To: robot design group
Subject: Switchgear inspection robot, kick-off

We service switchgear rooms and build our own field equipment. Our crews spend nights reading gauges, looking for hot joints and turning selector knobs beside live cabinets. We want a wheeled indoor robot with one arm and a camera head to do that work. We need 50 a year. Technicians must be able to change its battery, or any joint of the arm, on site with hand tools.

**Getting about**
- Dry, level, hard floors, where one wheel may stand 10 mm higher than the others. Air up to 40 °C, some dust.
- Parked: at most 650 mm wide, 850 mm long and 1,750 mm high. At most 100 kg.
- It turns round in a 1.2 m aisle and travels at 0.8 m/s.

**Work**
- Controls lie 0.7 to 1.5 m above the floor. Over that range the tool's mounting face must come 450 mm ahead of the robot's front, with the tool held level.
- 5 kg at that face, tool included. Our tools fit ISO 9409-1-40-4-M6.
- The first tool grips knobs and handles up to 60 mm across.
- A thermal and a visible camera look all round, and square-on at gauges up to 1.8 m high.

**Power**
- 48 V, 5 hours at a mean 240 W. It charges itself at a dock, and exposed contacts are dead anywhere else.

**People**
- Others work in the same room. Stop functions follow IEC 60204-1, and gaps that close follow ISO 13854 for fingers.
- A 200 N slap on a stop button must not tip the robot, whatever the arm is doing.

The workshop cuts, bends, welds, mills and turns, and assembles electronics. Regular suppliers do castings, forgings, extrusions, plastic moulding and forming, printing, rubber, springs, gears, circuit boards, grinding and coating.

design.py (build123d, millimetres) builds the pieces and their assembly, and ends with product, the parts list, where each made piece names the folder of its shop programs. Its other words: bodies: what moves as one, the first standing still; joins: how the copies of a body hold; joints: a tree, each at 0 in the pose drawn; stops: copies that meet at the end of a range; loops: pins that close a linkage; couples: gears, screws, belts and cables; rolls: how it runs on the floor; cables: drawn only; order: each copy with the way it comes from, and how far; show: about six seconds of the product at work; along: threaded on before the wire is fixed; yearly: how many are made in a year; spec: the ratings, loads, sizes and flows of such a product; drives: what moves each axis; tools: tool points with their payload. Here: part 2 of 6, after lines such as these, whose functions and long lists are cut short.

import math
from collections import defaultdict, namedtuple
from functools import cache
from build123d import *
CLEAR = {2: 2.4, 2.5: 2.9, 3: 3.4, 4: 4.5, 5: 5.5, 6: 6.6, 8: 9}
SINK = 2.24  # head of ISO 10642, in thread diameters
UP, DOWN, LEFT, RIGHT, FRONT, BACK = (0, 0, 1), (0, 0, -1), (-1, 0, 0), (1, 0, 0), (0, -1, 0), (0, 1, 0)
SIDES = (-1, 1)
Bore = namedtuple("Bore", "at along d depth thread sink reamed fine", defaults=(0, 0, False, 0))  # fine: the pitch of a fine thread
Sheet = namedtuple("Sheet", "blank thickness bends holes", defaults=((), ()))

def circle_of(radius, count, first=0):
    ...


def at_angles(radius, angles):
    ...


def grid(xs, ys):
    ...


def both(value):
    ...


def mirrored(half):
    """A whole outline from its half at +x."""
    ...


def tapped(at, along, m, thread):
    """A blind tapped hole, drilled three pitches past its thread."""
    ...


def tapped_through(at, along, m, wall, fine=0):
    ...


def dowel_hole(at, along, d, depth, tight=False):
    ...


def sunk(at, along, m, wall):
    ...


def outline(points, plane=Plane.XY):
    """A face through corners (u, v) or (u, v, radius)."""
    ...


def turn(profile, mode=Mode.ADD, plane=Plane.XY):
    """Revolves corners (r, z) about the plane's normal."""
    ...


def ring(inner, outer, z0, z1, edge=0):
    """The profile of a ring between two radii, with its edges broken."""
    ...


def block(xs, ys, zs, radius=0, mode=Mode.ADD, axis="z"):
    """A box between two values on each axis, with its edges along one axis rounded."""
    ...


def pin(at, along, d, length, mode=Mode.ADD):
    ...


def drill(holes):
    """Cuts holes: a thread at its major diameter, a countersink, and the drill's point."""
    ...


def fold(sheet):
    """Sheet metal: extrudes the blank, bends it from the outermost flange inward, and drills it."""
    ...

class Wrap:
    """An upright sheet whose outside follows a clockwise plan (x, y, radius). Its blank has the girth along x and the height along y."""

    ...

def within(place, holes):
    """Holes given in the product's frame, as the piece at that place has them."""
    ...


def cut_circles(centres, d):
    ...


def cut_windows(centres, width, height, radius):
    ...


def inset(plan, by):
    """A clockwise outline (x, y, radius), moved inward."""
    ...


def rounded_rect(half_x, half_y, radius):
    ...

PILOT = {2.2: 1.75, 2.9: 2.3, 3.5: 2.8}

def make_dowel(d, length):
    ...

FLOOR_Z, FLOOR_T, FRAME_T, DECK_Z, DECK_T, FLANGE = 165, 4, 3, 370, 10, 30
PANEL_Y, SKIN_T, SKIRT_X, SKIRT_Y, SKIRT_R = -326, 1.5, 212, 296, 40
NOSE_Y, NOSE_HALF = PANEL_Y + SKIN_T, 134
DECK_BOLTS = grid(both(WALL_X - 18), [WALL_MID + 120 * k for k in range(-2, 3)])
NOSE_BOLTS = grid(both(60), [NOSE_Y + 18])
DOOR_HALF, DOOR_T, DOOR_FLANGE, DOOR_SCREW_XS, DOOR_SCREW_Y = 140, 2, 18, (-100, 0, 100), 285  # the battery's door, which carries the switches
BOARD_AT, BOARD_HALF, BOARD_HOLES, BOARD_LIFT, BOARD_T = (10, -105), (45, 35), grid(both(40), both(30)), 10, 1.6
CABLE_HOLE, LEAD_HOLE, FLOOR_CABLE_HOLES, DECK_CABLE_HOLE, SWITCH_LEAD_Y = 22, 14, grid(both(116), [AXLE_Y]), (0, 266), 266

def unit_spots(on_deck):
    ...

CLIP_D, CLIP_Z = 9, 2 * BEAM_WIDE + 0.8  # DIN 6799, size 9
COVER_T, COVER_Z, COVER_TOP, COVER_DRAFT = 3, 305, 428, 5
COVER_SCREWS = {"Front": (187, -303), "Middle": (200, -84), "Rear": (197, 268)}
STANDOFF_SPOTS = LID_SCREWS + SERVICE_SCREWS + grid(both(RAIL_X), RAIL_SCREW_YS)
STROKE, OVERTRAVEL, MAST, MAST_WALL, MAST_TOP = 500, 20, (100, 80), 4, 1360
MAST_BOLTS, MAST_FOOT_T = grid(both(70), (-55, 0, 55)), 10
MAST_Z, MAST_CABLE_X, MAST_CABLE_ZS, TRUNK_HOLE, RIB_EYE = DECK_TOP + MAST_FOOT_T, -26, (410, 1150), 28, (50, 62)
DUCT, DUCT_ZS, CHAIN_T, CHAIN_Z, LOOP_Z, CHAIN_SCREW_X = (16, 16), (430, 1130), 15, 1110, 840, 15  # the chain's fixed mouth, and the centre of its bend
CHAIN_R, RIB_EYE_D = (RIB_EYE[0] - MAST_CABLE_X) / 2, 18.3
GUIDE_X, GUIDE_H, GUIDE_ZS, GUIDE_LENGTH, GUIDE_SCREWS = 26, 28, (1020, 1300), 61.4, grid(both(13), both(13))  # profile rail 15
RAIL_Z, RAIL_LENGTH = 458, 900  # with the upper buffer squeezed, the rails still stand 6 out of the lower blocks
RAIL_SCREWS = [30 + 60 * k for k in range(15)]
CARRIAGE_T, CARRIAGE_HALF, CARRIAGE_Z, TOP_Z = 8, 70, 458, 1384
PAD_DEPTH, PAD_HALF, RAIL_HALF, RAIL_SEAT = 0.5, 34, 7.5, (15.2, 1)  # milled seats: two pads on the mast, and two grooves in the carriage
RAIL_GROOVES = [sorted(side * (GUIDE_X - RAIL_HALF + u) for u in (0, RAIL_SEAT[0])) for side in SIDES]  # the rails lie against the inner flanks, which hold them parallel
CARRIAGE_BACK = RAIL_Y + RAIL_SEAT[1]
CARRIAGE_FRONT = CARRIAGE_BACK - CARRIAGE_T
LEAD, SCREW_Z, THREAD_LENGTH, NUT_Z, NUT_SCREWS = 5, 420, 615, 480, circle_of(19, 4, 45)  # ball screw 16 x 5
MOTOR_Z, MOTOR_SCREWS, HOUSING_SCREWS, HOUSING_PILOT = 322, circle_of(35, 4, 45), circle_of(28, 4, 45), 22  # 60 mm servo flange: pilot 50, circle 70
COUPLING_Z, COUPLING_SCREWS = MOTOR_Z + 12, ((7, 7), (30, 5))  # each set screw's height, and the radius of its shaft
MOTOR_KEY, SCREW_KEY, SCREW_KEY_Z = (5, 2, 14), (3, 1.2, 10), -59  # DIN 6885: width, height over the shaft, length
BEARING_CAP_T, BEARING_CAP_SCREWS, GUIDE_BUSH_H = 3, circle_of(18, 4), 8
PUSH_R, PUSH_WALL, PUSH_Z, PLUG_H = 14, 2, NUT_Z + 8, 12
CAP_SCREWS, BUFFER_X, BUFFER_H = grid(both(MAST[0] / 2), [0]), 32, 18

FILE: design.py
# Four sensors M8 x 1 (IEC 60947-5-2). Each allows something only while it sees metal, so one that is dead or has backed off stops the lift or slows the robot.
# The limit sensors run over the carriage until an opening comes. The upper one's comes 4 past the stroke; from 100 mm/s the lift runs on 7, and has 9 left to its buffer.
LIMIT_SENSORS, SENSOR_REACH, LIMIT_OPENING, LIMIT_LATE = [(-9, 1175), (9, 1155)], -MAST[1] / 2 - CARRIAGE_BACK - 1, (12, 30), 4
DOWN_SENSORS, DOWN_FLAG, FLAG_Z, FLAG_SCREWS = [(0, 1215), (0, 1240)], (16, 6, 60), 1208, (20, 50)  # both see the flag only when the lift is down
# At the top a lug on the carriage passes between the guide blocks, and meets a buffer under a block on the mast; the drive's peak of 2100 N squeezes it 4.7
STOP_LUG, LUG_Z, LUG_SCREWS, STOP_BLOCK, STOP_SCREWS = (15, 20, 50), 488, (12, 38), (20, 25, 60), (15, 45)
STOP_Z = LUG_Z + STOP_LUG[2] + STROKE + OVERTRAVEL + BUFFER_H
RIB_T, RIB_ZS, RIB_X, FRONT_RIB_ZS, FRONT_RIB_X, SEAM_SCREW_X, SHELL_SCREW_X = 8, (472, 990, 1285), 62, (480, 684, 742), 50, 15, 52
MOUNT_T, MOUNT_HALF, MOUNT_BOLTS, FOOT_BOLTS = 21.5, (62, 56), grid(both(51), both(45)), circle_of(47, 6)
FOOT_SPIGOT, FOOT_DOWEL = (39, 3), (0, -47)
# Two gussets take the push tube's moment: at the peak of 2100 N it is 147 N m, or 1.1 kN on each of their outer M5
GUSSET_T, GUSSET_X, GUSSET_ZS, GUSSET_YS = 10, 63, (1304, 1372), (-40, -12, 16)
TOP_SCREW_XS, HEAD_BOLTS, HEAD_CABLE_HOLE, BAND_SCREWS = (-46, -8, 8, 46), grid(both(53), both(43)), (0, 31), grid(both(16), [965])
ARM_CABLE_HOLE = (55, 915)


def deck_plate():
    with BuildSketch() as blank:
        add(outline(mirrored([(150, NOSE_Y + 2, 10), (199, -312, 8), (210, -280, 20), (210, 276, 10), (160, SKIRT_Y - DOOR_T, 10)])))
        cut_windows(grid(both(84), [-228]), 144, 88, 15)
        cut_windows(grid(both(137), [-66]), 48, 70, 15)
        cut_windows(grid(both(140), [-145]), 36, 50, 12)
        cut_windows(grid(both(122), [38]), 60, 60, 15)
        cut_circles([DECK_CABLE_HOLE], CABLE_HOLE)
    through = lambda spots, d: [Bore((x, y, DECK_T), DOWN, d, DECK_T + 1) for x, y in spots]
    taps = lambda spots, m: [tapped_through((x, y, DECK_T), DOWN, m, DECK_T) for x, y in spots]
    bosses = [(s * x, y) for s in SIDES for x, y in COVER_SCREWS.values()]
    holes = through(DECK_BOLTS + NOSE_BOLTS + HOUSING_SCREWS, CLEAR[5]) + taps(MAST_BOLTS, 8) + taps(bosses + unit_spots(True), 4) + taps(STANDOFF_SPOTS, 3)
    holes += [tapped((x, SKIRT_Y - DOOR_T, DECK_T / 2), FRONT, 4, 9) for x in DOOR_SCREW_XS]
    return Sheet(blank.face().cut(Face(Wire.make_circle(HOUSING_PILOT + 0.2))).face(), DECK_T, (), holes)


def make_deck_plate():
    with BuildPart() as plate:
        fold(deck_plate())
    return plate.part


def mast_foot():
    with BuildSketch() as blank:
        RectangleRounded(168, 138, 12)
        cut_windows([(0, 0)], MAST[0] - 2 * MAST_WALL, MAST[1] - 2 * MAST_WALL, 5)
    return Sheet(blank.face(), MAST_FOOT_T, (), [Bore((x, y, MAST_FOOT_T), DOWN, CLEAR[8], MAST_FOOT_T + 1) for x, y in MAST_BOLTS])


def make_mast_foot():
    with BuildPart() as foot:
        fold(mast_foot())
    return foot.part


def guide_screws():
    return [(x + u, z + v) for x, z in grid(both(GUIDE_X), GUIDE_ZS) for u, v in GUIDE_SCREWS]


def mast_holes():
    y, wall = MAST[1] / 2, MAST_WALL + 1
    holes = [Bore((x, -y, z), BACK, CLEAR[4], wall) for x, z in guide_screws()] + [Bore((x, y, z), FRONT, 9, wall) for x, z in guide_screws()]  # the rear holes pass screw and driver
    holes += [tapped_through((x, -y, z), BACK, 8, MAST_WALL, fine=1) for x, z in LIMIT_SENSORS + DOWN_SENSORS]
    holes += [hole for z in STOP_SCREWS for hole in (Bore((0, -y, STOP_Z + z), BACK, CLEAR[6], wall), Bore((0, y, STOP_Z + z), FRONT, 11, wall))]
    holes += [tapped_through((MAST_CABLE_X + x, y, CHAIN_Z + 10), FRONT, 3, MAST_WALL) for x in both(CHAIN_SCREW_X)]
    holes += [Bore((MAST_CABLE_X, y, z), FRONT, TRUNK_HOLE, wall) for z in MAST_CABLE_ZS] + [Bore((-MAST_CABLE_X, -y, MAST_CABLE_ZS[0]), BACK, CABLE_HOLE, wall)]
    return holes + [Bore((x, 0, MAST_TOP - 8), (-math.copysign(1, x), 0, 0), 4, wall) for x, _ in CAP_SCREWS]


def make_mast():
    with BuildPart() as mast:
        with BuildSketch(Plane.XY.offset(MAST_Z)):
            Rectangle(*MAST)
            Rectangle(MAST[0] - 2 * MAST_WALL, MAST[1] - 2 * MAST_WALL, mode=Mode.SUBTRACT)
        extrude(amount=MAST_TOP - MAST_Z)
        for z in GUIDE_ZS:
            block(both(MAST[0]), (-MAST[1], PAD_DEPTH - MAST[1] / 2), (z - PAD_HALF, z + PAD_HALF), mode=Mode.SUBTRACT)
        drill(mast_holes())
    return mast.part


def make_duct():
    """Keeps the leads in the mast off the ball screw and its nut."""
    (x, y), length = (v / 2 for v in DUCT), DUCT_ZS[1] - DUCT_ZS[0]
    with BuildPart() as duct:
        block(both(x), both(y), (0, length))
        block(both(x - 0.8), both(y - 0.8), (0, length), mode=Mode.SUBTRACT)
    return duct.part


def make_chain_end(fixed):
    """A mouth of the energy chain, open along z: with ears for the mast's wall, or with a flange for the rib's underside and a collar that lines its eye."""
    half, wall = CHAIN_T / 2 + 0.3, MAST[1] / 2 - RIB_EYE[1]
    with BuildPart() as end:
        block(both(half + 2), (wall if fixed else -12, 12), (0, 20), 1)
        if fixed:
            block(both(CHAIN_SCREW_X + 5), (wall, wall + 4), (0, 20))
            drill([Bore((x, wall + 4, 10), FRONT, CLEAR[3], 4) for x in both(CHAIN_SCREW_X)])
        else:
            block(both(CHAIN_SCREW_X + 5), both(12), (16, 20), 3)
            pin((0, 0, 20), UP, RIB_EYE_D - 0.3, RIB_T + 1)
            drill([Bore((x, 0, 16), UP, CLEAR[3], 4) for x in both(CHAIN_SCREW_X)])
            pin((0, 0, 0), UP, RIB_EYE_D - 2.3, 40, Mode.SUBTRACT)
        block(both(half), both(10), (0, 20 if fixed else 16), 2, Mode.SUBTRACT)
    return end.part


def make_mast_cap():
    x, y, height = MAST[0] / 2, MAST[1] / 2, TOP_Z - MAST_TOP - BUFFER_H
    with BuildPart() as cap:
        block(both(x), both(y), (0, height), 2)
        block(both(x - MAST_WALL - 0.4), both(14), (-15, 0), 2)
        block(both(20), both(y - MAST_WALL - 0.4), (-15, 0), 2)
        Hole(PUSH_R + 0.4)
        drill([Bore((s * (x - MAST_WALL - 0.4), 0, -8), (-s, 0, 0), PILOT[3.5], 11) for s in SIDES])
    return cap.part


def make_buffer():
    with BuildPart() as buffer:
        turn([(0, 0), (10, 0), (9, BUFFER_H, 2), (0, BUFFER_H)])
    return buffer.part


def bar_holes(size, m, zs):
    return [tapped_through((0, 0, z), BACK, m, size[1]) for z in zs]


def make_tapped_bar(size, m, zs):
    """A stop or a flag: upright, with the face that is screwed down on y = 0."""
    width, depth, height = size
    with BuildPart() as bar:
        block(both(width / 2), (0, depth), (0, height))
        drill(bar_holes(size, m, zs))
    return bar.part


def make_guide_rail():
    """Along z, with its underside on y = 0."""
    with BuildPart() as rail:
        extrude(outline(mirrored([(RAIL_HALF, 0), (RAIL_HALF, 5), (5.5, 7), (5.5, 9.5), (RAIL_HALF, 11.5), (RAIL_HALF, 14), (6.5, 15)])), RAIL_LENGTH)
        drill([Bore((0, 15, z), FRONT, CLEAR[4], 15) for z in RAIL_SCREWS])
        add([Solid.make_cylinder(3.75, 5.3, Plane((0, 15, z), z_dir=FRONT)) for z in RAIL_SCREWS], mode=Mode.SUBTRACT)
    return rail.part


def guide_block_holes():
    return [tapped((x, GUIDE_H, z), FRONT, 4, 5) for x, z in GUIDE_SCREWS]


def make_guide_block():
    with BuildPart() as part:
        extrude(outline(mirrored([(17, GUIDE_H), (17, 4.3), (7.55, 4.3), (7.55, 5), (5.55, 7), (5.55, 9.5), (7.55, 11.5), (7.55, 15.05)])), GUIDE_LENGTH / 2, both=True)
        drill(guide_block_holes())
    return part.part


def lift_housing_profile():
    top, seat, deck = SCREW_Z - 0.2 - MOTOR_Z, SCREW_Z - 16 - MOTOR_Z, DECK_Z - MOTOR_Z
    return [(25.6, 0), (41.5, 0), (42, 0.5), (42, 26), (33, 35), (33, deck - 0.5), (32.5, deck), (HOUSING_PILOT, deck), (HOUSING_PILOT, top - 1), (HOUSING_PILOT - 1, top), (14.4, top), (14.01, top - 0.4), (14.01, seat), (12.2, seat), (12.2, seat - 4), (17, seat - 9), (17, 4), (25.02, 4), (25.02, 0.6)]


def lift_housing_holes():
    taps = [tapped((x, y, 0), UP, 5, 11) for x, y in MOTOR_SCREWS] + [tapped((x, y, DECK_Z - MOTOR_Z), DOWN, 5, 11) for x, y in HOUSING_SCREWS]
    taps += [tapped((x, y, SCREW_Z - 0.2 - MOTOR_Z), DOWN, 3, 7) for x, y in BEARING_CAP_SCREWS]
    return taps + [Bore((0, -r, COUPLING_Z - MOTOR_Z + z), BACK, 8, r - 16) for r, (z, _) in zip((42, 33), COUPLING_SCREWS)]  # cross holes reach the coupling's screws


def make_lift_housing():
    with BuildPart() as housing:
        turn(lift_housing_profile())
        drill(lift_housing_holes())
    return housing.part


def bearing_cap():
    """Clamps the outer rings, and holds the screw down when the column meets its buffers."""
    with BuildSketch() as blank:
        Circle(HOUSING_PILOT + 1)
        Circle(12.2, mode=Mode.SUBTRACT)
        cut_circles(BEARING_CAP_SCREWS, CLEAR[3])
    return Sheet(blank.face(), BEARING_CAP_T)


def make_bearing_cap():
    with BuildPart() as cap:
        fold(bearing_cap())
    return cap.part


def make_ball_screw():
    clip = THREAD_LENGTH + GUIDE_BUSH_H + 0.2
    with BuildPart() as screw:
        turn([(0, -61), (5, -61), (5, -36), (6, -36), (6, 0), (7.8, 0), (7.8, THREAD_LENGTH), (5, THREAD_LENGTH), (5, THREAD_LENGTH + 11), (0, THREAD_LENGTH + 11)])
        turn(ring(CLIP_D / 2, 6, clip, clip + 1.15), Mode.SUBTRACT)
        block(both(SCREW_KEY[0] / 2 - 0.01), (5 + SCREW_KEY[1] - SCREW_KEY[0], 6), (SCREW_KEY_Z, SCREW_KEY_Z + SCREW_KEY[2]), 1.48, Mode.SUBTRACT, "y")
    return screw.part


def make_key():
    width, _, length = SCREW_KEY
    with BuildPart() as key:
        block(both(width / 2), (-width, 0), (0, length), 1.49, axis="y")
    return key.part


def ball_nut_holes():
    return [Bore((x, y, 0), DOWN, CLEAR[5], 10) for x, y in NUT_SCREWS + grid(both(19), [0])]


def make_ball_nut():
    with BuildPart() as nut:
        turn([(7.85, -50), (14, -50), (14, -10), (24, -10), (24, 0), (7.85, 0)])
        block(both(30), both(20), (-50, 0), mode=Mode.INTERSECT)
        drill(ball_nut_holes())
    return nut.part


def make_lock_nut():
    with BuildPart() as nut:
        turn([(6, 0), (7.8, 0), (7.8, -1), (11, -1), (11, -8), (6, -8)])
        with PolarLocations(11, 4):
            Box(3, 3, 20, mode=Mode.SUBTRACT)
    return nut.part


def coupling_holes():
    return [tapped_through((0, -15, z), BACK, 5, 15 - r) for z, r in COUPLING_SCREWS]


def make_coupling():
    with BuildPart() as coupling:
        turn([(7, 0), (15, 0), (15, 14), (11, 14), (11, 25), (15, 25), (15, 40), (5, 40), (5, 24), (7, 24)])
        for (width, rise, _), (_, r), zs in zip((MOTOR_KEY, SCREW_KEY), COUPLING_SCREWS, ((0, 24), (24, 40))):
            block(both(width / 2 + 0.01), (0, r + rise + 0.2), zs, mode=Mode.SUBTRACT)
        drill(coupling_holes())
    return coupling.part


def make_lift_motor():
    with BuildPart() as motor:
        block(both(30), both(30), (-7, 0), 4)
        extrude(outline([(x, y) for u, v in ((1, 1), (1, -1), (-1, -1), (-1, 1)) for x, y in ((13 * u, 30 * v), (30 * u, 13 * v))[:: u * v]], Plane.XY.offset(-7)), -133)
        pin((0, 0, 0), UP, 50, 3)
        pin((0, 0, 3), DOWN, 14.06, 100, Mode.SUBTRACT)
        pin((0, 0, -20), DOWN, 30.1, 60.1, Mode.SUBTRACT)
        drill([Bore((x, y, 0), DOWN, CLEAR[5], 7) for x, y in MOTOR_SCREWS])
    return motor.part


def make_lift_rotor():
    with BuildPart() as rotor:
        turn([(0, -96), (7, -96), (7, -80.05), (15, -80.05), (15, -20.05), (7, -20.05), (7, 30), (0, 30)])
        block(both(MOTOR_KEY[0] / 2), (4, 7 + MOTOR_KEY[1]), (13, 13 + MOTOR_KEY[2]), 2.49, axis="y")  # its key
    return rotor.part


def screw_guide_profile():
    return ring(5.03, PUSH_R - PUSH_WALL - 0.25, 0, GUIDE_BUSH_H, 0.6)


def make_screw_guide():
    with BuildPart() as guide:
        turn(screw_guide_profile())
    return guide.part


def nut_flange_profile():
    r, lift = PUSH_R - PUSH_WALL - 0.12, PUSH_Z - NUT_Z
    return [(9, 0), (23.5, 0), (24, 0.5), (24, lift - 0.5), (23.5, lift), (r, lift), (r, lift + 17.4), (r - 0.6, lift + 18), (9, lift + 18)]


def nut_flange_holes():
    return [tapped_through((x, y, 0), UP, 5, PUSH_Z - NUT_Z) for x, y in NUT_SCREWS]


def make_nut_flange():
    with BuildPart() as flange:
        turn(nut_flange_profile())
        drill(nut_flange_holes())
    return flange.part


def make_push_tube():
    with BuildPart() as tube:
        turn(ring(PUSH_R - PUSH_WALL, PUSH_R, 0, TOP_Z - PLUG_H - PUSH_Z))
    return tube.part


def tube_plug_profile():
    r = PUSH_R - PUSH_WALL - 0.12
    return [(0, -20), (r - 0.6, -20), (r, -19.4), (r, 0), (PUSH_R, 0), (PUSH_R, PLUG_H - 0.5), (PUSH_R - 0.5, PLUG_H), (0, PLUG_H)]


def tube_plug_holes():
    return [tapped((0, 0, PLUG_H), DOWN, 8, 16)]


def make_tube_plug():
    with BuildPart() as plug:
        turn(tube_plug_profile())
        drill(tube_plug_holes())
    return plug.part


AT_CARRIAGE = Location(Plane((0, CARRIAGE_BACK, 0), RIGHT, FRONT))


def carriage_plate():
    with BuildSketch() as blank:
        add(outline(mirrored([(CARRIAGE_HALF, CARRIAGE_Z), (CARRIAGE_HALF, TOP_Z)])))
        cut_windows(grid(both(52), (590, 1100)), 16, 160, 7)
        cut_circles([ARM_CABLE_HOLE], CABLE_HOLE)
        (width, length), (x, z) = LIMIT_OPENING, LIMIT_SENSORS[1]
        cut_windows([(x, z - STROKE - LIMIT_LATE - length / 2)], width, length, 2)
    from_back = lambda spots, hole: [hole((x, CARRIAGE_BACK, z)) for x, z in spots]
    through = lambda d: lambda at: Bore(at, FRONT, d, CARRIAGE_T + 1)
    tap = lambda m: lambda at: tapped_through(at, FRONT, m, CARRIAGE_T)
    holes = from_back(grid(both(GUIDE_X), [RAIL_Z + z for z in RAIL_SCREWS]), tap(4)) + from_back(BAND_SCREWS, tap(3))
    holes += from_back(grid(both(RIB_X), RIB_ZS) + grid(both(FRONT_RIB_X), FRONT_RIB_ZS), through(CLEAR[4])) + from_back([(x, ARM_Z + z) for x, z in MOUNT_BOLTS], through(CLEAR[6]))
    holes += from_back(grid(both(GUSSET_X), GUSSET_ZS), through(CLEAR[5]))
    holes += from_back([(0, LUG_Z + z) for z in LUG_SCREWS], through(CLEAR[6])) + from_back([(0, FLAG_Z + z) for z in FLAG_SCREWS], through(CLEAR[4]))
    holes += from_back(LIMIT_SENSORS[:1], through(LIMIT_OPENING[0]))
    holes += [tapped((x, CARRIAGE_BACK - CARRIAGE_T / 2, TOP_Z), DOWN, 4, 11) for x in TOP_SCREW_XS]
    return Sheet(blank.face(), CARRIAGE_T, (), within(AT_CARRIAGE, holes))


def make_carriage_plate():
    with BuildPart() as plate:
        fold(carriage_plate())
        for xs in RAIL_GROOVES:
            block(xs, (CARRIAGE_Z, TOP_Z), (0, RAIL_SEAT[1]), mode=Mode.SUBTRACT)
    return plate.part


def top_plate():
    with BuildSketch() as blank:
        add(outline(mirrored([(60, CARRIAGE_FRONT - 4, 6), (71, CARRIAGE_BACK - 4, 6), (71, 56, 10)])))
        cut_circles([HEAD_CABLE_HOLE], CABLE_HOLE)
    holes = [sunk((x, CARRIAGE_BACK - CARRIAGE_T / 2, RIB_T), DOWN, 4, RIB_T) for x in TOP_SCREW_XS] + [sunk((0, 0, RIB_T), DOWN, 8, RIB_T)]
    holes += [sunk((x, y, RIB_T), DOWN, 5, RIB_T) for x, y in grid(both(GUSSET_X), GUSSET_YS)]
    return Sheet(blank.face(), RIB_T, (), holes + [tapped_through((x, y, RIB_T), DOWN, 5, RIB_T) for x, y in HEAD_BOLTS])


def make_top_plate():
    with BuildPart() as plate:
        fold(top_plate())
    return plate.part


def gusset():
    """Its blank has y along x, and the height along y."""
    low, back = GUSSET_ZS[0] - 10, GUSSET_YS[-1] + 10
    blank = outline([(CARRIAGE_BACK, low), (CARRIAGE_BACK + 24, low, 6), (back, TOP_Z - 26, 6), (back, TOP_Z), (CARRIAGE_BACK, TOP_Z)])
    return Sheet(blank, GUSSET_T, (), [tapped((CARRIAGE_BACK, z, GUSSET_T / 2), RIGHT, 5, 14) for z in GUSSET_ZS] + [tapped((y, TOP_Z, GUSSET_T / 2), FRONT, 5, 14) for y in GUSSET_YS])


def make_gusset():
    with BuildPart() as plate:
        fold(gusset())
    return plate.part


MOUNT_BORE, MOUNT_FLOOR, MOUNT_SLOT = 56, 6, mirrored([(10, 10, 8.5), (10, MOUNT_HALF[1] + 12, 8.5)])  # the arm's cables come down the slot


def arm_mount_holes():
    return [tapped_through((x, y, MOUNT_T), DOWN, 6, MOUNT_T) for x, y in MOUNT_BOLTS + FOOT_BOLTS] + [dowel_hole((*FOOT_DOWEL, MOUNT_T), DOWN, 5, 11, True)]


def make_arm_mount():
    with BuildPart() as mount:
        extrude(outline(rounded_rect(*MOUNT_HALF, 8)), MOUNT_T)
        Hole(MOUNT_BORE / 2)
        pin((0, 0, MOUNT_T), DOWN, 2 * FOOT_SPIGOT[0] + 0.04, FOOT_SPIGOT[1] + 0.5, Mode.SUBTRACT)
        extrude(outline(MOUNT_SLOT, Plane.XY.offset(MOUNT_FLOOR)), MOUNT_T, mode=Mode.SUBTRACT)
        drill(arm_mount_holes())
    return mount.part


# ---------------------------------------------------------------- column covers
RIM_GAP, RIM_EDGE_W, RIM_EDGE_H = 5, 12, 25  # the column's lowest part is a soft safety edge in its colour
RIM_Z0 = COVER_TOP + RIM_GAP
COLUMN_X, COLUMN_BACK, COLUMN_Z, COLUMN_TOP, CAP_Z, BAND_Z = 95.5, 92, RIM_Z0 + RIM_EDGE_H, 1395, 1372, (884, 960)
TRIM_T, SEAM, PANEL_JOINT = 1.5, 0.3, -20
BACK_CORNER = (COLUMN_X, COLUMN_BACK, 30)
LOWER_FRONT = [(COLUMN_X, -137, 25), (56, -170, 40), (0, -179)]
UPPER_FRONT = [(COLUMN_X, -72, 22), (42, -90, 90), (0, -90)]
SHELL_FRONT_TOP, SHEET_TOP, PANEL_BOTTOM = 890, COLUMN_TOP - 3.3, 953
STRIP_HALF, REAR_BAND_Z, AERIAL_Z, BUTTON_AT = 28, (778, 845), (680, 810), (30, 1250)
# The column's stop button faces up, so a slap on it pushes between axle and castors, and tips nothing
CONSOLE_PLAN, CONSOLE_ZS, CONSOLE_WALL, CONSOLE_LEADS, STOP_Y = mirrored([(25, 148, 12), (62.5, COLUMN_BACK - 4)]), (945, 1010), 3, (30, 957), 124
BOSS_HALF, BOSS_Z, BOSS_FACE, WINDOW_HALF = 56, (706, 870), -201, 42


def column_plan(front):
    half = [BACK_CORNER, *front[:2]]
    return [*half, *[(-x, y, r) for x, y, r in half[::-1]]] if front[1][1] == front[2][1] else mirrored([*half, (*front[2], 0)])


def front_point(x, depth=0):
    """A point on the lower column's flat beside the seam, depth under its outside, and the way inward there."""
    (x1, y1, _), (_, y0) = LOWER_FRONT[1:]
    inward = Vector(-math.copysign(y1 - y0, x), x1).normalized()
    return Vector(x, y0 + (y1 - y0) * abs(x) / x1) + inward * depth, inward


def shell_wrap(side):
    return Wrap([(SEAM, COLUMN_BACK), BACK_CORNER, *LOWER_FRONT[:2], tuple(front_point(SEAM)[0])[:2]], SKIN_T, 1, side)


def front_screw_zs(side):
    return FRONT_RIB_ZS[1:] if side < 0 else FRONT_RIB_ZS[2:]


def column_shell(side):
    wrap = shell_wrap(side)
    joint, to_seam = wrap.at(1, COLUMN_BACK - PANEL_JOINT), lambda x: wrap.last - side * (front_point(x)[0] - front_point(SEAM)[0]).length
    window = [(wrap.last, ARM_Z - WINDOW_HALF), (to_seam(WINDOW_HALF), ARM_Z - WINDOW_HALF, 5), (to_seam(WINDOW_HALF), ARM_Z + WINDOW_HALF, 5), (wrap.last, ARM_Z + WINDOW_HALF)]
    with BuildSketch() as blank:
        add(outline([(wrap.first, COLUMN_Z), (wrap.last, COLUMN_Z), *window, (wrap.last, SHELL_FRONT_TOP), (joint, SHELL_FRONT_TOP, 5), (joint, SHEET_TOP), (wrap.first, SHEET_TOP)]))
        cut_circles(grid([wrap.at(0, SEAM_SCREW_X - SEAM), wrap.at(0, SHELL_SCREW_X - SEAM)], RIB_ZS), CLEAR[3])
        cut_circles(grid([to_seam(SEAM_SCREW_X)], front_screw_zs(side)), CLEAR[3])
        cut_circles([(wrap.at(0, BUTTON_AT[0] - SEAM), BUTTON_AT[1])], 22.3)
        cut_circles([(wrap.at(1, COLUMN_BACK - 8), AERIAL_Z[0] + 20)], 6)
        if side > 0:
            cut_circles([(wrap.at(0, CONSOLE_LEADS[0] - SEAM), CONSOLE_LEADS[1])], LEAD_HOLE)
    return Sheet(blank.face(), SKIN_T, wrap.bends(COLUMN_Z, SHEET_TOP))


def make_column_shell(side):
    with BuildPart() as shell:
        fold(column_shell(side))
    return shell.part


def upper_wrap():
    half = [(COLUMN_X, PANEL_JOINT - 0.2), *UPPER_FRONT[:2]]
    return Wrap(mirrored(half), SKIN_T, 2)

def upper_panel():
    wrap = upper_wrap()
    return Sheet(outline([(wrap.first, PANEL_BOTTOM), (wrap.last, PANEL_BOTTOM), (wrap.last, SHEET_TOP), (wrap.first, SHEET_TOP)]), SKIN_T, wrap.bends(PANEL_BOTTOM, SHEET_TOP))


def make_upper_panel():
    with BuildPart() as panel:
        fold(upper_panel())
    return panel.part


def upper_strip(side):
    """Its blank has y along x, and the height along y."""
    low, high, flare = BAND_Z[1] + 0.3, CAP_Z - 0.3, STRIP_HALF + 14
    half = lambda s: [(s * flare, high), (s * flare, high - 1.5), (s * STRIP_HALF, high - 1.5, 13)]
    points = [*half(1), (STRIP_HALF, low), (-flare, low), (-flare, low + 1.5), (-STRIP_HALF, low + 1.5, 13), *half(-1)[::-1]]
    return Sheet(outline([(side * p[0], *p[1:]) for p in points]), TRIM_T)


def make_upper_strip(side):
    with BuildPart() as strip:
        fold(upper_strip(side))
    return strip.part


def strip_wrap(side):
    x, y, r = BACK_CORNER
    return Wrap([(SEAM, y + TRIM_T), (x + TRIM_T, y + TRIM_T, r + TRIM_T), (x + TRIM_T, -STRIP_HALF + 4)], TRIM_T, 1, side)


def lower_strip(side):
    """Of rubber, so that its foot gives with the rim edge under it."""
    wrap, (low, high) = strip_wrap(side), REAR_BAND_Z
    back = wrap.at(1, COLUMN_BACK + TRIM_T - STRIP_HALF - 4)
    with BuildSketch() as blank:
        add(outline([(wrap.first, low), (back, low, 16), (back, RIM_Z0), (wrap.last, RIM_Z0), (wrap.last, high, 55), (wrap.first, high)]))
        cut_circles([(wrap.at(1, COLUMN_BACK + TRIM_T - 8), AERIAL_Z[0] + 20)], 6)
    return Sheet(blank.face(), TRIM_T, wrap.bends(low, high))


def make_lower_strip(side):
    with BuildPart() as strip:
        fold(lower_strip(side))
    return strip.part


def make_rim_edge(side):
    """It switches after 4 mm and gives 14 more, twice the lift's run-on from 100 mm/s. No metal of the column comes within 25 mm of the deck (ISO 13854)."""
    plan = column_plan(LOWER_FRONT)
    with BuildPart() as edge:
        extrude(outline(plan, Plane.XY.offset(RIM_Z0)), RIM_EDGE_H)
        extrude(outline(inset(plan, SKIN_T), Plane.XY.offset(COLUMN_Z)), 8)
        extrude(outline(inset(plan, RIM_EDGE_W), Plane.XY.offset(RIM_Z0)), RIM_EDGE_H + 10, mode=Mode.SUBTRACT)
        block((side * SEAM, side * 200), both(200), (RIM_Z0, COLUMN_Z + 10), mode=Mode.INTERSECT)
    return edge.part


def make_button_console():
    """Screwed through the shells to the middle rib: 200 N on the button pull each screw with 70."""
    (low, high), (u, v), wall, screws = CONSOLE_ZS, CONSOLE_LEADS, CONSOLE_WALL, grid(both(SHELL_SCREW_X), RIB_ZS[1:2])
    with BuildPart() as outside:
        extrude(outline(CONSOLE_PLAN, Plane.XY.offset(low)), high - low)
        fillet([e for e in outside.edges().filter_by(Plane.XY) if e.bounding_box().max.Y > COLUMN_BACK], wall - 0.5)
        split(bisect_by=Plane.ZX.offset(COLUMN_BACK))
    with BuildPart() as console:
        add(outside.part)
        extrude(outline(inset(CONSOLE_PLAN, wall), Plane.XY.offset(low + wall)), high - low - 2 * wall, mode=Mode.SUBTRACT)
        for x, z in screws:
            pin((x, COLUMN_BACK, z), BACK, 11, 25)
            pin((x, COLUMN_BACK + 4, z), BACK, 7, 25, Mode.SUBTRACT)
        add(outside.part, mode=Mode.INTERSECT)
        block((u - 9, u + 9), (COLUMN_BACK, COLUMN_BACK + wall), (low + wall, v + 9))
        pin((u, COLUMN_BACK, v), FRONT, LEAD_HOLE - 0.6, SKIN_T + 1)  # lines the leads' hole in the shell
        pin((u, COLUMN_BACK + wall, v), FRONT, LEAD_HOLE - 3, 2 * wall, Mode.SUBTRACT)
        drill([Bore((0, STOP_Y, high), DOWN, 22.5, wall)] + [Bore((x, COLUMN_BACK, z), BACK, CLEAR[3], 4) for x, z in screws])
    return console.part


def make_aerial():
    with BuildPart() as aerial:
        block((0, 14), both(9), AERIAL_Z, 3)
    return aerial.part


def rear_rib():
    x, y, r = COLUMN_X - SKIN_T, COLUMN_BACK - SKIN_T, BACK_CORNER[2] - SKIN_T
    half = [(x, y, r), (x, -45, 10), (CARRIAGE_HALF, CARRIAGE_BACK), (RIB_X - 8, CARRIAGE_BACK), (RIB_X - 8, -48, 5), (x - 12, -30, 10), (x - 12, y - 14, 5)]
    holes = [tapped((s * RIB_X, CARRIAGE_BACK, RIB_T / 2), BACK, 4, 10) for s in SIDES] + [tapped((s * u, y, RIB_T / 2), FRONT, 3, 8) for s in SIDES for u in (SEAM_SCREW_X, SHELL_SCREW_X)]
    (u, v), inner = RIB_EYE, y - 14
    holes += [tapped_through((u + a, v, RIB_T), DOWN, 3, RIB_T) for a in both(CHAIN_SCREW_X)]
    with BuildSketch() as blank:
        add(outline([*half, (u + 21, inner, 5), (u + 21, v - 16, 6), (u - 21, v - 16, 6), (u - 21, inner, 5), *mirrored(half)[len(half) :]]))
        cut_circles([RIB_EYE], RIB_EYE_D)  # the energy chain ends under this eye
    return Sheet(blank.face(), RIB_T, (), holes)


def make_rear_rib():
    with BuildPart() as rib:
        fold(rear_rib())
    return rib.part


def front_rib():
    inside = [p for p in inset(column_plan(LOWER_FRONT), SKIN_T) if p[1] < 0 and p[0] > -1]
    plan = mirrored([(CARRIAGE_HALF, CARRIAGE_FRONT), (inside[0][0], -110, 10), *inside[:2], (0, inside[2][1])])
    with BuildSketch() as blank:
        add(outline(plan))
        add(outline(mirrored([(60, CARRIAGE_FRONT - 18, 8), (78, -128, 12), (45, -156, 12)])), mode=Mode.SUBTRACT)
    holes = [tapped((s * FRONT_RIB_X, CARRIAGE_FRONT, RIB_T / 2), FRONT, 4, 10) for s in SIDES]
    holes += [tapped((at.X, at.Y, RIB_T / 2), tuple(way), 3, 8) for at, way in (front_point(s * SEAM_SCREW_X, SKIN_T) for s in SIDES)]
    return Sheet(blank.face(), RIB_T, (), holes)


def make_front_rib():
    with BuildPart() as rib:
        fold(front_rib())
    return rib.part


def band_body(out, levels):
    """From the deep lower column to the shallow upper one, out beyond the sheets."""
    upper = [*UPPER_FRONT[:2], (0, UPPER_FRONT[2][1] - 0.1)]
    plans = [inset(column_plan(front), -out) for front in (LOWER_FRONT, LOWER_FRONT, upper, upper)]
    return Solid.make_loft([outline(plan, Plane.XY.offset(z)).outer_wire() for plan, z in zip(plans, levels)], True)


def make_column_band():
    low, high = BAND_Z
    with BuildPart() as band:
        add(band_body(TRIM_T, (low, low + 14, high - 6, high)))
        add(band_body(0.35, (low - 1, SHELL_FRONT_TOP + 2, high - 12, high + 1)), mode=Mode.SUBTRACT)
        extrude(outline([(-200, low - 1), (STRIP_HALF, low - 1, 50), (STRIP_HALF, high + 1), (-200, high + 1)], Plane.YZ), 120, both=True, mode=Mode.INTERSECT)
        extrude(outline(mirrored([(60, CARRIAGE_FRONT), (60, -84.8), (36, -90.8)]), Plane.XY.offset(PANEL_BOTTOM - 4)), 4)  # the upper panel stands on this shelf
        block(both(23), (CARRIAGE_FRONT - 4, CARRIAGE_FRONT), (PANEL_BOTTOM, BAND_SCREWS[0][1] + 8))
        drill([Bore((x, CARRIAGE_FRONT, z), FRONT, CLEAR[3], 4) for x, z in BAND_SCREWS])
    return band.part


def make_column_cap():
    plan = column_plan(UPPER_FRONT)
    with BuildPart() as cap:
        extrude(outline(inset(plan, -TRIM_T), Plane.XY.offset(CAP_Z)), COLUMN_TOP - CAP_Z)
        fillet(cap.edges().group_by(Axis.Z)[-1], 3)
        extrude(outline(inset(plan, -0.35), Plane.XY.offset(CAP_Z)), TOP_Z + RIB_T - CAP_Z, mode=Mode.SUBTRACT)
        pin((*HEAD_CABLE_HOLE, COLUMN_TOP), DOWN, CABLE_HOLE - 1, COLUMN_TOP - TOP_Z + 1)  # lines the cable's hole in the top plate
        drill([Bore((x, y, COLUMN_TOP), DOWN, CLEAR[5] + 0.3, 4) for x, y in HEAD_BOLTS] + [Bore((*HEAD_CABLE_HOLE, COLUMN_TOP), DOWN, 18, 14)])
    return cap.part


BOSS_SCREW_Y, BOSS_SCREW_R = -186, 46  # the screw's tip stays 1 inside the wall of the arm's foot


def make_arm_boss():
    low, high = BOSS_Z
    face = lambda y, less, r: outline([(BOSS_HALF - less, high - less / 2, r), (BOSS_HALF - less, low + 1.5 * less, r), (less - BOSS_HALF, low + 1.5 * less, r), (less - BOSS_HALF, high - less / 2, r)], Plane.XZ.offset(-y))
    with BuildPart() as boss:
        loft([face(-160, 0, 22), face(-182, 0, 22), face(BOSS_FACE, 11, 24)], ruled=True)
        fillet(boss.edges().group_by(Axis.Y)[0], 5)
        loft([face(-159, 3, 19), face(-181, 3, 19), face(BOSS_FACE + 3, 13, 22)], ruled=True, mode=Mode.SUBTRACT)
        block(both(6), (BOSS_SCREW_Y - 6, BOSS_SCREW_Y + 5), (low + 10, ARM_Z))
        pin((0, BOSS_FACE, ARM_Z), BACK, 2 * LARGE.r + 1, 40, Mode.SUBTRACT)
        extrude(outline(inset(column_plan(LOWER_FRONT), -0.35)), high + 1, mode=Mode.SUBTRACT)
        pin((0, BOSS_SCREW_Y, ARM_Z - BOSS_SCREW_R), DOWN, 7, 80, Mode.SUBTRACT)  # its one screw, from below
        drill([Bore((0, BOSS_SCREW_Y, ARM_Z - BOSS_SCREW_R), UP, CLEAR[3], 6)])
    return boss.part


# ---------------------------------------------------------------- arm: skeleton and links
ARM_Z, SHOULDER_Y = 818, -336
FOOT_LENGTH, UPPER_ARM, FOREARM, HAND = 240, 256, 210, 144  # foot to J2, J2 to J4, J4 to J6, J6 to the tool flange
POSE = {"J1": 2, "J2": 124, "J3": 0, "J4": -121.5, "J5": 0, "J6": 101.5, "J7": 0}
LIMIT = {"J1": 178, "J2": 130, "J3": 178, "J4": 135, "J5": 178, "J6": 128, "J7": 360}
Rollers = namedtuple("Rollers", "bore outside width pitch d")  # a crossed roller bearing, its rollers' circle and their diameter
Size = namedtuple("Size", "name r back mouth lug gear spline cup boss hub_bolts stator stack brake screws tie rollers torque peak speed")
#             name, link's radius, barrel's closed end and mouth, lug's outer face, reducer size, its width and cup length, the level and bolt circle of the cup's boss,
#             stator's radius and stack, brake's length, screws in a ring, tie screws' length, output bearing, rated and peak N m, degrees a second
LARGE = Size("Large", 40, -65, 16, 42, 20, 7.5, 21.5, -7.5, 12.5, 30, 15, 9, 12, 40, Rollers(40, 65, 10, 52, 3.8), 52, 107, 180)
MEDIUM = Size("Medium", 34, -64, 13, 37, 17, 6.5, 20, -7.5, 10, 25, 14, 8, 12, 40, Rollers(30, 55, 10, 42.1, 3.8), 31, 70, 225)
SMALL = Size("Small", 29, -55.5, 9, 32, 14, 6, 17.5, -5, 8.5, 20, 10, 7, 6, 35, Rollers(25, 41, 8, 32.7, 3), 10, 27, 225)
JOINT_SIZE = {"J1": LARGE, "J2": LARGE, "J3": MEDIUM, "J4": MEDIUM, "J5": SMALL, "J6": SMALL, "J7": SMALL}
LINK_WALL, BARREL_END, GAP = 3, 2, 0.5
J1_MOUTH, J3_MOUTH, J5_MOUTH, J7_MOUTH = 122, 158, 117, 117  # J1 behind the shoulder; the others from the barrel before them
# Necks: z from the barrel's axis, x from and to, half width, fullness
Link = namedtuple("Link", "barrel roll rows")
SHOULDER = Link(LARGE, LARGE, [(GAP - J1_MOUTH, -40, 40, 40, 2), (-102, -40, 40, 40, 2), (-82, -43, 35, 38, 2), (-60, -51, 18, 34, 2.1), (-38, -58, 7, 33, 2.4), (-10, -61, 5, 34, 2.8)])
UPPER = Link(LARGE, MEDIUM, [(8, 18, 41, 37, 4), (34, 17.5, 40.5, 32, 3.4), (52, 13, 39, 30, 2.7), (68, -12, 37, 30, 2.2), (86, -32, 35, 33, 2), (104, -34, 34, 34, 2), (J3_MOUTH, -34, 34, 34, 2)])
ELBOW = Link(MEDIUM, MEDIUM, [(J3_MOUTH - UPPER_ARM + GAP, -34, 34, 34, 2), (-84, -34, 34, 34, 2), (-70, -38, 26, 28, 2), (-52, -49, 10, 24, 2.1), (-32, -58, 4, 25, 2.4), (-8, -61, 2, 29, 2.8)])
FORE = Link(MEDIUM, SMALL, [(6, 15, 36, 31.5, 4), (28, 14.5, 35.5, 27, 3.4), (40, 11, 34, 24, 2.7), (49, -11, 32, 23, 2.2), (59, -26, 30, 25.5, 2), (76, -29, 29, 29, 2), (J5_MOUTH, -29, 29, 29, 2)])
WRIST = Link(SMALL, SMALL, [(J5_MOUTH - FOREARM + GAP, -29, 29, 29, 2), (-76, -29, 29, 29, 2), (-62, -32, 25, 27, 2), (-45, -41, 10, 24, 2.1), (-28, -48, 1, 23, 2.4), (-7, -51, -1, 25, 2.8)])
HAND_LINK = Link(SMALL, SMALL, [(5, 11, 31, 27, 4), (24, 10.5, 30.5, 23, 3.4), (35, 7, 30, 22, 2.7), (46, -14, 29.5, 24, 2.2), (58, -27, 29, 27, 2), (72, -29, 29, 29, 2), (J7_MOUTH, -29, 29, 29, 2)])

AT_SHOULDER = Pos(0, SHOULDER_Y, ARM_Z) * Rot(X=90) * Rot(Z=POSE["J1"])
AT_UPPER = AT_SHOULDER * Rot(X=-POSE["J2"])
AT_ELBOW = AT_UPPER * Pos(Z=UPPER_ARM) * Rot(Z=POSE["J3"])
AT_FORE = AT_ELBOW * Rot(X=-POSE["J4"])
AT_WRIST = AT_FORE * Pos(Z=FOREARM) * Rot(Z=POSE["J5"])
AT_HAND = AT_WRIST * Rot(X=-POSE["J6"])
AT_TOOL = AT_HAND * Pos(Z=HAND) * Rot(Z=POSE["J7"])


# A joint's cartridge has its axis along z and its output toward +z
HUB_Z, HUB_FLOOR, WEB_T, RING_W, RING_SINK, RING_T = (4.5, 11), 6, 3, 6, 0.6, 1
FIXED_RING_Z, OUTPUT_RING_Z = -4, 7
ROTOR_BEARING, TUBE_R, TUBE_WALL, TUBE_BODY_R, SHAFT_BORE, WINDING, RATIO = (15, 21, 4), 5, 0.5, 5.4, 5.7, 2.5, 100
# With 5 kg at full reach the output bearings of J1, J3 and J5 carry 63, 31 and 15 N m: 2.6, 1.6 and 1.0 kN, under a third of their static 10.6, 8.36 and 3.83
BEARING_Z, NUT_T, NUT_PITCH, CLAMP_WEB = 1.5, 2.5, 0.5, 2  # the output bearing's front face, its ring nut, and the clamp behind its inner ring
BEARING_SHIM_T, CLAMP_TIGHT = 0.1, 0.02  # the shim between clamp and inner ring is picked in steps of 0.01, to the measured ring, hub and clamp, so that the stack is this tight
SEAL_GROOVE, SEAL_CORD, SEAL_GAP = (2.1, 3.5), 1, 0.15  # an O-ring on the hub runs in the nut, squeezed by a seventh, and keeps the grease in
# Two dowels lock each bolted face, and clock it. With its screws a large joint holds 190 N m at the circular spline on one dowel alone, 150 at the flexspline and 190 at the lug; its peak is 107
DOWEL_D, RIM_DOWELS, HUB_DOWELS = 3, (0, 120), (30, 150)
HUB_DOWEL_LENGTH, DIAMOND = 16, (2.7, 4.1, 5.5)  # a hub's second dowel is a diamond pin: the diagonals and length of its relieved end
DOWEL_SLOT = (DOWEL_D + 0.05, 0.5, 5)  # width, radial travel and depth of a bearing housing's slots for the circular spline's dowels
OUT_OF_STEP = {255: 240, 285: 300}  # these screws of a ring stand aside, so that a link goes on one way only, and a driver passes a barrel's neck
CODE_Z, ENCODER_T, BUSH_R = -2.9, 1.6, 6  # the code rings' faces behind the brake, the read head's thickness, and the bush of the cable tube
# Each code ring stands on a shoulder with a shim (DIN 988), picked in steps of 0.1 so that its face lies within 0.05 of CODE_Z. The air gap is then 0.5 +-0.15
SHIM_T, ROTOR_SHIM, OUTPUT_SHIM, ROTOR_CODE_SEAT, OUTPUT_CODE_SEAT = 0.5, (14, 20), (10, 16), 2, -1.5
BUS_PLUG, WRIST_PLUG, CAMERA_LINK = (8.5, 16, 5.5), (8, 10, 4.5), (13, 23, 7)  # width, length along the leads, height
JOURNAL_R, PRESS_R, BONDED_SEAT_R = 7.505, 7.02, 10.515  # k5 in the bearings; 0.04 tight in wave generator and brake disc; 0.03 for retaining compound
SHIELD_PILOT, SHIELD_RIM, SHIELD_HUB_R = 2, 0.8, BONDED_SEAT_R + 2  # length and wall of the rim that centres an end shield in the motor housing's bore, and its bearing's boss
DRIVER_HOLES, SPACER_H, PHASE_HOLE = circle_of(17, 3), 5, 1.5
BRIDGE_RS, BRIDGE_ZS, BRIDGE_FOOT, SHELF_Z, SHELF_T = (9, 13), (2, 3), 1.8, 10.4, 2  # behind a board: the bar that its leads are laced to, and J1's shelf for the arm's plugs
CAN_D, HEAVY_CORE, LIGHT_CORE, COAX_D, TOOL_LEAD_D, CAMERA_LEAD_D = 2, 2.7, 1.7, 2.2, 1.6, 3.5  # a core of 2.5 mm2 is 2.7 thick, and one of 0.75 mm2 is 1.7
TIE_AT, TIE_TAPE = (11.2, 4.2), (0.8, 0.2)  # the holes of the lacing in the bridge; its width and thickness
# A joint's board: its radius, and the radius and hole of the bus's poles; then radius and angle of its motor's and its brake's pads
Driver = namedtuple("Driver", "piece r bus bus_hole phases brake")
WRIST_DRIVER = Driver("Driver board", 21, 17.6, 1.3, [(19, 188), (19, 180), (19, 172)], [(18.5, 278), (18.5, 284)])
POWER_DRIVER = Driver("Power driver board", 27, 21.5, 2.1, [(25, 210), (25, 180), (25, 150)], [(23.5, 236), (23.5, 241)])
DRIVER_BOARD_HOLES = [(-x, y) for x, y in DRIVER_HOLES]  # the board lies turned over
LEAD_ANGLE, BUS_ANGLES = 180, (300, 60)  # where the motor's leads, and the bus in and out, meet the board
# Either side of the motor's leads a soft pad leads the heat of a wrist board's bridge into the brake's body, which squeezes it by a sixth
THERMAL_PAD, THERMAL_PAD_R, THERMAL_PAD_ANGLES = (5, 11, 6), 16.8, [LEAD_ANGLE + aside for aside in both(31)]
Stack = namedtuple("Stack", "bore seat collar teeth bolts hub_m spline wall iron shield brake tail board")


def stack(s):
    """The radii and levels of a cartridge, from its reducer to its board."""
    spline = s.boss - s.cup
    iron = spline - 3.5 - WINDING
    shield = iron - s.stack - WINDING - 0.5
    tail = shield - 2 - s.brake
    return Stack(s.r - LINK_WALL, 2.5 - spline, round(s.rollers.pitch / 2 - 1.6), 1.27 * s.gear, s.stator + 2.4, 3 if s is SMALL else 4, spline, spline - 5, iron, shield, shield - 2, tail, tail - SPACER_H)


def radial(s, radius, z):
    """The places of a ring's screws, each with the way inward."""
    angles = [15 + 360 * k // s.screws for k in range(s.screws)]
    return [((radius * x, radius * y, z), (-x, -y, 0)) for x, y in at_angles(1, [OUT_OF_STEP.get(a, a) for a in angles])]


def ring_screws(s, z):
    return radial(s, s.r - RING_SINK - 0.2, z)


def ring_holes(s, z):
    return [sunk(at, way, 2.5, LINK_WALL)._replace(sink=SINK * 2.5 + 0.5) for at, way in radial(s, s.r - RING_SINK + 0.05, z)]


def ring_groove(s, z):
    return ring(s.r - RING_SINK, s.r + 0.4, z - RING_W / 2, z + RING_W / 2)


def make_joint_ring(s):
    with BuildPart() as band:
        turn(ring(s.r - RING_SINK, s.r - RING_SINK + RING_T, -RING_W / 2, RING_W / 2))
    return band.part


def tie_screws(s):
    """Six screws from the rear draw brake, end shield, motor housing and circular spline to the bearing housing."""
    return circle_of(stack(s).bolts, 6, 30)


def motor_housing_profile(s):
    k = stack(s)
    r, slim, seat = k.bore - 0.02, k.bore - 1.3, BONDED_SEAT_R
    outside = [(r, k.spline + 2), (r, 0.4 - k.seat), (r - 0.4, -k.seat), (slim, -k.seat), (slim, k.shield)]
    motor_side = [(s.stator + 0.43, k.shield), (s.stator + 0.03, k.shield + 0.4), (s.stator + 0.03, k.iron), (s.stator - 1, k.iron), (s.stator - 1, k.wall + 0.6), (seat + 0.3, k.wall + 0.6), (seat, k.wall + 0.9), (seat, k.wall + 4), (seat - 1, k.wall + 4)]
    gear_side = [(seat - 1, k.spline - 0.4), (k.teeth + 0.8, k.spline - 0.4), (k.teeth + 0.8, k.spline), (s.stator + 5.02, k.spline), (s.stator + 5.02, k.spline + 2)]
    return outside + motor_side + gear_side


def winding_groove(s):
    """Its radii, and its floor."""
    return 0.7 * s.stator - 0.5, s.stator - 1.1, stack(s).iron + WINDING + 0.3


def motor_housing_holes(s):
    k = stack(s)
    return [Bore((x, y, k.shield), UP, CLEAR[2.5] - 0.2, k.spline - k.shield + 0.5) for x, y in tie_screws(s)]


def make_motor_housing(s):
    with BuildPart() as housing:
        turn(motor_housing_profile(s))
        turn(ring(*winding_groove(s), stack(s).iron), Mode.SUBTRACT)
        drill(motor_housing_holes(s))
    return housing.part


def lead_hole(s):
    return circle_of(s.stator - 2.6, 1, LEAD_ANGLE)[0]


def end_shield_profile(s):
    k, seat = stack(s), BONDED_SEAT_R
    front, pilot, rim = k.shield + WINDING, s.stator + 0.01, k.shield + SHIELD_PILOT
    return [(seat - 1, k.brake), (k.bore - 1.3, k.brake), (k.bore - 1.3, k.shield), (pilot, k.shield), (pilot, rim), (SHIELD_HUB_R, rim), (SHIELD_HUB_R, front), (seat + 0.3, front), (seat, front - 0.3), (seat, front - 4), (seat - 1, front - 4)]


def shield_groove(s):
    """Between boss and rim, 0.5 clear of the winding: its radii, its floor and its top."""
    return SHIELD_HUB_R, s.stator - SHIELD_RIM, stack(s).shield, stack(s).shield + SHIELD_PILOT


def end_shield_holes(s):
    k = stack(s)
    return [Bore((x, y, k.brake), UP, CLEAR[2.5] - 0.2, 3) for x, y in tie_screws(s)] + [Bore((*lead_hole(s), k.brake), UP, 3.4, 3.2)]


def make_end_shield(s):
    with BuildPart() as shield:
        turn(end_shield_profile(s))
        turn(ring(*shield_groove(s)), Mode.SUBTRACT)
        drill(end_shield_holes(s))
    return shield.part


def rotor_bore(s):
    return round(0.65 * s.stator - 3, 1)


def rotor_shaft_profile(s):
    k, journal, seat = stack(s), JOURNAL_R, rotor_bore(s) - 0.02
    nose, rear, end = k.spline + s.spline - 0.5, k.shield + WINDING, k.tail - 0.2
    front_half = [(SHAFT_BORE, nose), (6.7, nose), (PRESS_R, nose - 0.3), (PRESS_R, k.spline), (journal, k.spline), (journal, k.wall), (journal + 0.8, k.wall), (journal + 0.8, k.iron + 0.7), (seat + 1, k.iron + 0.7), (seat + 1, k.iron)]
    return front_half + [(seat, k.iron), (seat, rear + 0.8), (seat - 0.3, rear + 0.5), (journal + 0.8, rear + 0.5), (journal + 0.8, rear), (journal, rear), (journal, k.brake), (PRESS_R, k.brake), (PRESS_R, end + 0.3), (6.7, end), (SHAFT_BORE, end)]


def make_rotor_shaft(s):
    with BuildPart() as shaft:
        turn(rotor_shaft_profile(s))
    return shaft.part


def lug_screws(s):
    return circle_of(stack(s).bore - 7, 6, 30)


def lug_dowels(s):
    return at_angles(stack(s).bore - 7, RIM_DOWELS)


def hub_recess(s):
    return s.hub_bolts + stack(s).hub_m + 0.3


def seal_groove(s):
    """Its root's radius, and its sides."""
    return stack(s).collar + SEAL_GAP - 0.85 * SEAL_CORD, *SEAL_GROOVE


def output_hub_profile(s):
    """Its journal carries the bearing's inner ring, and its collar the O-ring."""
    k, (low, high), (root, z0, z1) = stack(s), HUB_Z, seal_groove(s)
    r, bore, journal, back = k.bore - 0.02, TUBE_R - 0.02, s.rollers.bore / 2 - 0.005, s.boss + CLAMP_WEB
    neck = [(bore, back), (journal - 0.3, back), (journal, back + 0.3), (journal, BEARING_Z), (k.collar, BEARING_Z), (k.collar, z0), (root, z0), (root, z1), (k.collar, z1), (k.collar, low)]
    return neck + [(r, low), (r, high - 0.5), (r - 0.5, high), (hub_recess(s), high), (hub_recess(s), HUB_FLOOR), (bore + 0.5, HUB_FLOOR), (bore, HUB_FLOOR - 0.5)]


def output_hub_holes(s):
    k, (low, high), neck = stack(s), HUB_Z, HUB_FLOOR - s.boss - CLAMP_WEB
    holes = [Bore((x, y, HUB_FLOOR), DOWN, k.hub_m + 0.3, neck + 0.5) for x, y in circle_of(s.hub_bolts, 6)] + [tapped_through((x, y, high), DOWN, 3, high - low) for x, y in lug_screws(s)]
    holes += [dowel_hole((x, y, HUB_FLOOR), DOWN, DOWEL_D, neck + 1, True) for x, y in at_angles(s.hub_bolts, HUB_DOWELS)] + [dowel_hole((x, y, high), DOWN, DOWEL_D, high - low + 1, True) for x, y in lug_dowels(s)]
    return holes + [tapped(at, way, 2.5, 4.6) for at, way in radial(s, k.bore - 0.02, OUTPUT_RING_Z)]


def make_output_hub(s):
    with BuildPart() as hub:
        turn(output_hub_profile(s))
        drill(output_hub_holes(s))
    return hub.part


def make_diamond_pin():
    """Its end bears in the flexspline on two lands, and is relieved along x, toward the round dowel."""
    across, along, length = DIAMOND
    dowel = make_dowel(DOWEL_D, HUB_DOWEL_LENGTH)
    with BuildPart() as part:
        add(dowel)
        with BuildSketch():
            Circle(DOWEL_D)
            add(outline(mirrored([(0, -along / 2), (across / 2, 0), (0, along / 2)])), mode=Mode.SUBTRACT)
        extrude(amount=length, mode=Mode.SUBTRACT)
        turn(ring(across / 2 + 0.05, DOWEL_D, length, length + 0.5), Mode.SUBTRACT)  # grinding neck between head and shank
    return part.part


def make_output_seal(s):
    with BuildPart() as seal:
        Torus(stack(s).collar + SEAL_GAP - 0.35 * SEAL_CORD, SEAL_CORD / 2)
    return seal.part


def cable_tube_profile(s):
    """Pressed into the hub up to one shoulder, it carries the output's code ring at the other, and runs in a bush at the board: 1 N of cable force moves it 0.001."""
    k, bore = stack(s), TUBE_R - TUBE_WALL
    low, rear, front, high = k.board - BOARD_T + 0.2, k.tail + OUTPUT_CODE_SEAT + SHIM_T, s.boss + CLAMP_WEB, HUB_FLOOR - 0.5
    return [(bore, low), (TUBE_R - 0.2, low), (TUBE_R, low + 0.5), (TUBE_R, rear), (TUBE_BODY_R, rear), (TUBE_BODY_R, front), (TUBE_R, front), (TUBE_R, high - 0.5), (TUBE_R - 0.2, high), (bore, high)]


def make_cable_tube(s):
    with BuildPart() as tube:
        turn(cable_tube_profile(s))
    return tube.part


def make_tube_bush():
    """In the board's hole, with its flange on z = 0; its lip keeps the cables off the tube's edge."""
    with BuildPart() as bush:
        turn([(TUBE_R + 0.02, 0), (TUBE_R + 0.02, 3), (BUSH_R, 3), (BUSH_R, 0), (BUSH_R + 0.5, 0), (BUSH_R + 0.5, -0.6), (TUBE_R - 0.6, -0.6, 0.4), (TUBE_R - 0.6, 0)])
    return bush.part


def make_plug(size):
    """A mated pair in its self-adhesive holder, or a camera link; its leads run along y."""
    with BuildPart() as plug:
        block(both(size[0] / 2), both(size[1] / 2), (0, size[2]), 1)
    return plug.part


def flexspline_boss(s):
    return s.hub_bolts + stack(s).hub_m / 2 + 1.5


def make_output_bearing(s, outer):
    """One ring of the crossed roller bearing, on its rear face; the rollers are a ridge on the inner one, and the outer one shows its split."""
    b = s.rollers
    pitch, half, middle = b.pitch / 2, b.d * 0.707, b.width / 2
    seat, land, edge = (b.outside / 2, pitch + 0.25, -b.width / 20) if outer else (b.bore / 2, pitch - 0.25, b.width / 20)
    root = land if outer else pitch
    race = dict.fromkeys([(land, middle + half), (root, middle + half), (root + half, middle), (root, middle - half), (land, middle - half)])
    with BuildPart() as part:
        turn([(seat + edge, 0), (seat, abs(edge)), (seat, b.width - abs(edge)), (seat + edge, b.width), (land, b.width), *race, (land, 0)])
        if outer:
            turn(ring(seat - 0.4, seat + 0.4, middle - b.width / 50, middle + b.width / 50), Mode.SUBTRACT)
    return part.part


def nut_thread(s, male):
    return {"male": male, "d": s.rollers.outside + 1, "pitch": NUT_PITCH, "from": [0, 0, BEARING_Z + NUT_T], "to": [0, 0, BEARING_Z - 0.2 * (not male)]}


def bearing_housing_profile(s):
    """Its skirt is the pilot on the circular spline; the bearing's seat is H7."""
    k, thread, seat = stack(s), nut_thread(s, False), s.rollers.outside / 2 + 0.01
    r, back, pilot, rear, top = k.bore - 0.02, k.spline + s.spline, s.stator + 5.01, BEARING_Z - s.rollers.width, BEARING_Z + NUT_T
    major, minor, end = thread["d"] / 2, thread["d"] / 2 - NUT_PITCH / 2, thread["to"][2]
    inside = [(major, top), (major, end), (minor, end), (minor, end - 0.8), (seat, end - 1.1), (seat, rear), (k.teeth + 0.9, rear), (k.teeth + 0.9, back), (pilot, back), (pilot, back - 2)]
    return inside + [(r, back - 2), (r, 0), (k.bore - 0.6, 0), (k.bore - 0.6, top)]


def housing_wall(s):
    return stack(s).bore - s.rollers.outside / 2


def dowel_slots(s):
    """The pilot alone centres the circular spline: its dowels stand in radial slots, whose flanks take the torque."""
    k, (width, travel, _) = stack(s), DOWEL_SLOT
    with BuildSketch(Plane.XY.offset(k.spline + s.spline)) as slots:
        with Locations(*[Rot(Z=angle) * Pos(X=k.bolts) for angle in RIM_DOWELS]):
            SlotCenterToCenter(travel, width)
    return slots.sketch


def bearing_housing_holes(s):
    k = stack(s)
    back = k.spline + s.spline
    holes = [tapped_through(at, way, 2.5, housing_wall(s)) for at, way in radial(s, k.bore - 0.02, FIXED_RING_Z)]
    return holes + [tapped((x, y, back), UP, 2.5, k.brake - 0.7 + s.tie - back) for x, y in tie_screws(s)]


def make_bearing_housing(s):
    with BuildPart() as housing:
        turn(bearing_housing_profile(s))
        extrude(dowel_slots(s), DOWEL_SLOT[2], mode=Mode.SUBTRACT)
        drill(bearing_housing_holes(s))
    return housing.part


def bearing_nut_profile(s):
    """It presses the split outer ring shut all round, and clears the inner one."""
    bore, r, heel, top = stack(s).collar + SEAL_GAP, nut_thread(s, True)["d"] / 2, s.rollers.pitch / 2 + 0.8, BEARING_Z + NUT_T
    return [(bore, BEARING_Z + 0.3), (heel, BEARING_Z + 0.3), (heel, BEARING_Z), (r, BEARING_Z), (r, top), (bore + 0.3, top), (bore, top - 0.5)]


def bearing_nut_holes(s):
    return [Bore((x, y, BEARING_Z + NUT_T), DOWN, 2, 1.2) for x, y in circle_of(s.rollers.outside / 2 - 2, 4)]  # for a pin spanner


def make_bearing_nut(s):
    with BuildPart() as nut:
        turn(bearing_nut_profile(s))
        drill(bearing_nut_holes(s))
    return nut.part


def clamp_flange(s):
    return BEARING_Z - s.rollers.width - BEARING_SHIM_T + CLAMP_TIGHT


def bearing_shim(s):
    return s.rollers.bore, 2 * stack(s).collar, BEARING_SHIM_T


def bearing_clamp_profile(s):
    """Between hub and flexspline, whose boss it centres. Its flange presses the shim on the bearing's inner ring when the screws have drawn it to the hub."""
    bore, journal, pilot, collar = SHAFT_BORE, s.rollers.bore / 2 - 0.005, flexspline_boss(s) + 0.01, stack(s).collar
    front, flange, back = s.boss + CLAMP_WEB, clamp_flange(s), s.boss - 2.6
    return [(bore, s.boss), (bore, front), (journal - 0.3, front), (journal, front - 0.3), (journal, flange), (collar, flange), (collar, back), (pilot + 0.3, back), (pilot, back + 0.3), (pilot, s.boss)]


def bearing_clamp_holes(s):
    front = s.boss + CLAMP_WEB
    return [Bore((x, y, front), DOWN, stack(s).hub_m + 0.3, CLAMP_WEB + 0.2) for x, y in circle_of(s.hub_bolts, 6)] + [dowel_hole((x, y, front), DOWN, DOWEL_D, CLAMP_WEB + 1) for x, y in at_angles(s.hub_bolts, HUB_DOWELS)]


def make_bearing_clamp(s):
    with BuildPart() as clamp:
        turn(bearing_clamp_profile(s))
        drill(bearing_clamp_holes(s))
    return clamp.part


def make_circular_spline(s):
    k = stack(s)
    with BuildPart() as spline:
        turn(ring(k.teeth + 0.05, s.stator + 5, k.spline, k.spline + s.spline))
        drill([Bore((x, y, k.spline), UP, CLEAR[2.5], s.spline) for x, y in tie_screws(s)])
        drill([dowel_hole((x, y, k.spline), UP, DOWEL_D, s.spline, True) for x, y in at_angles(k.bolts, RIM_DOWELS)])
    return spline.part
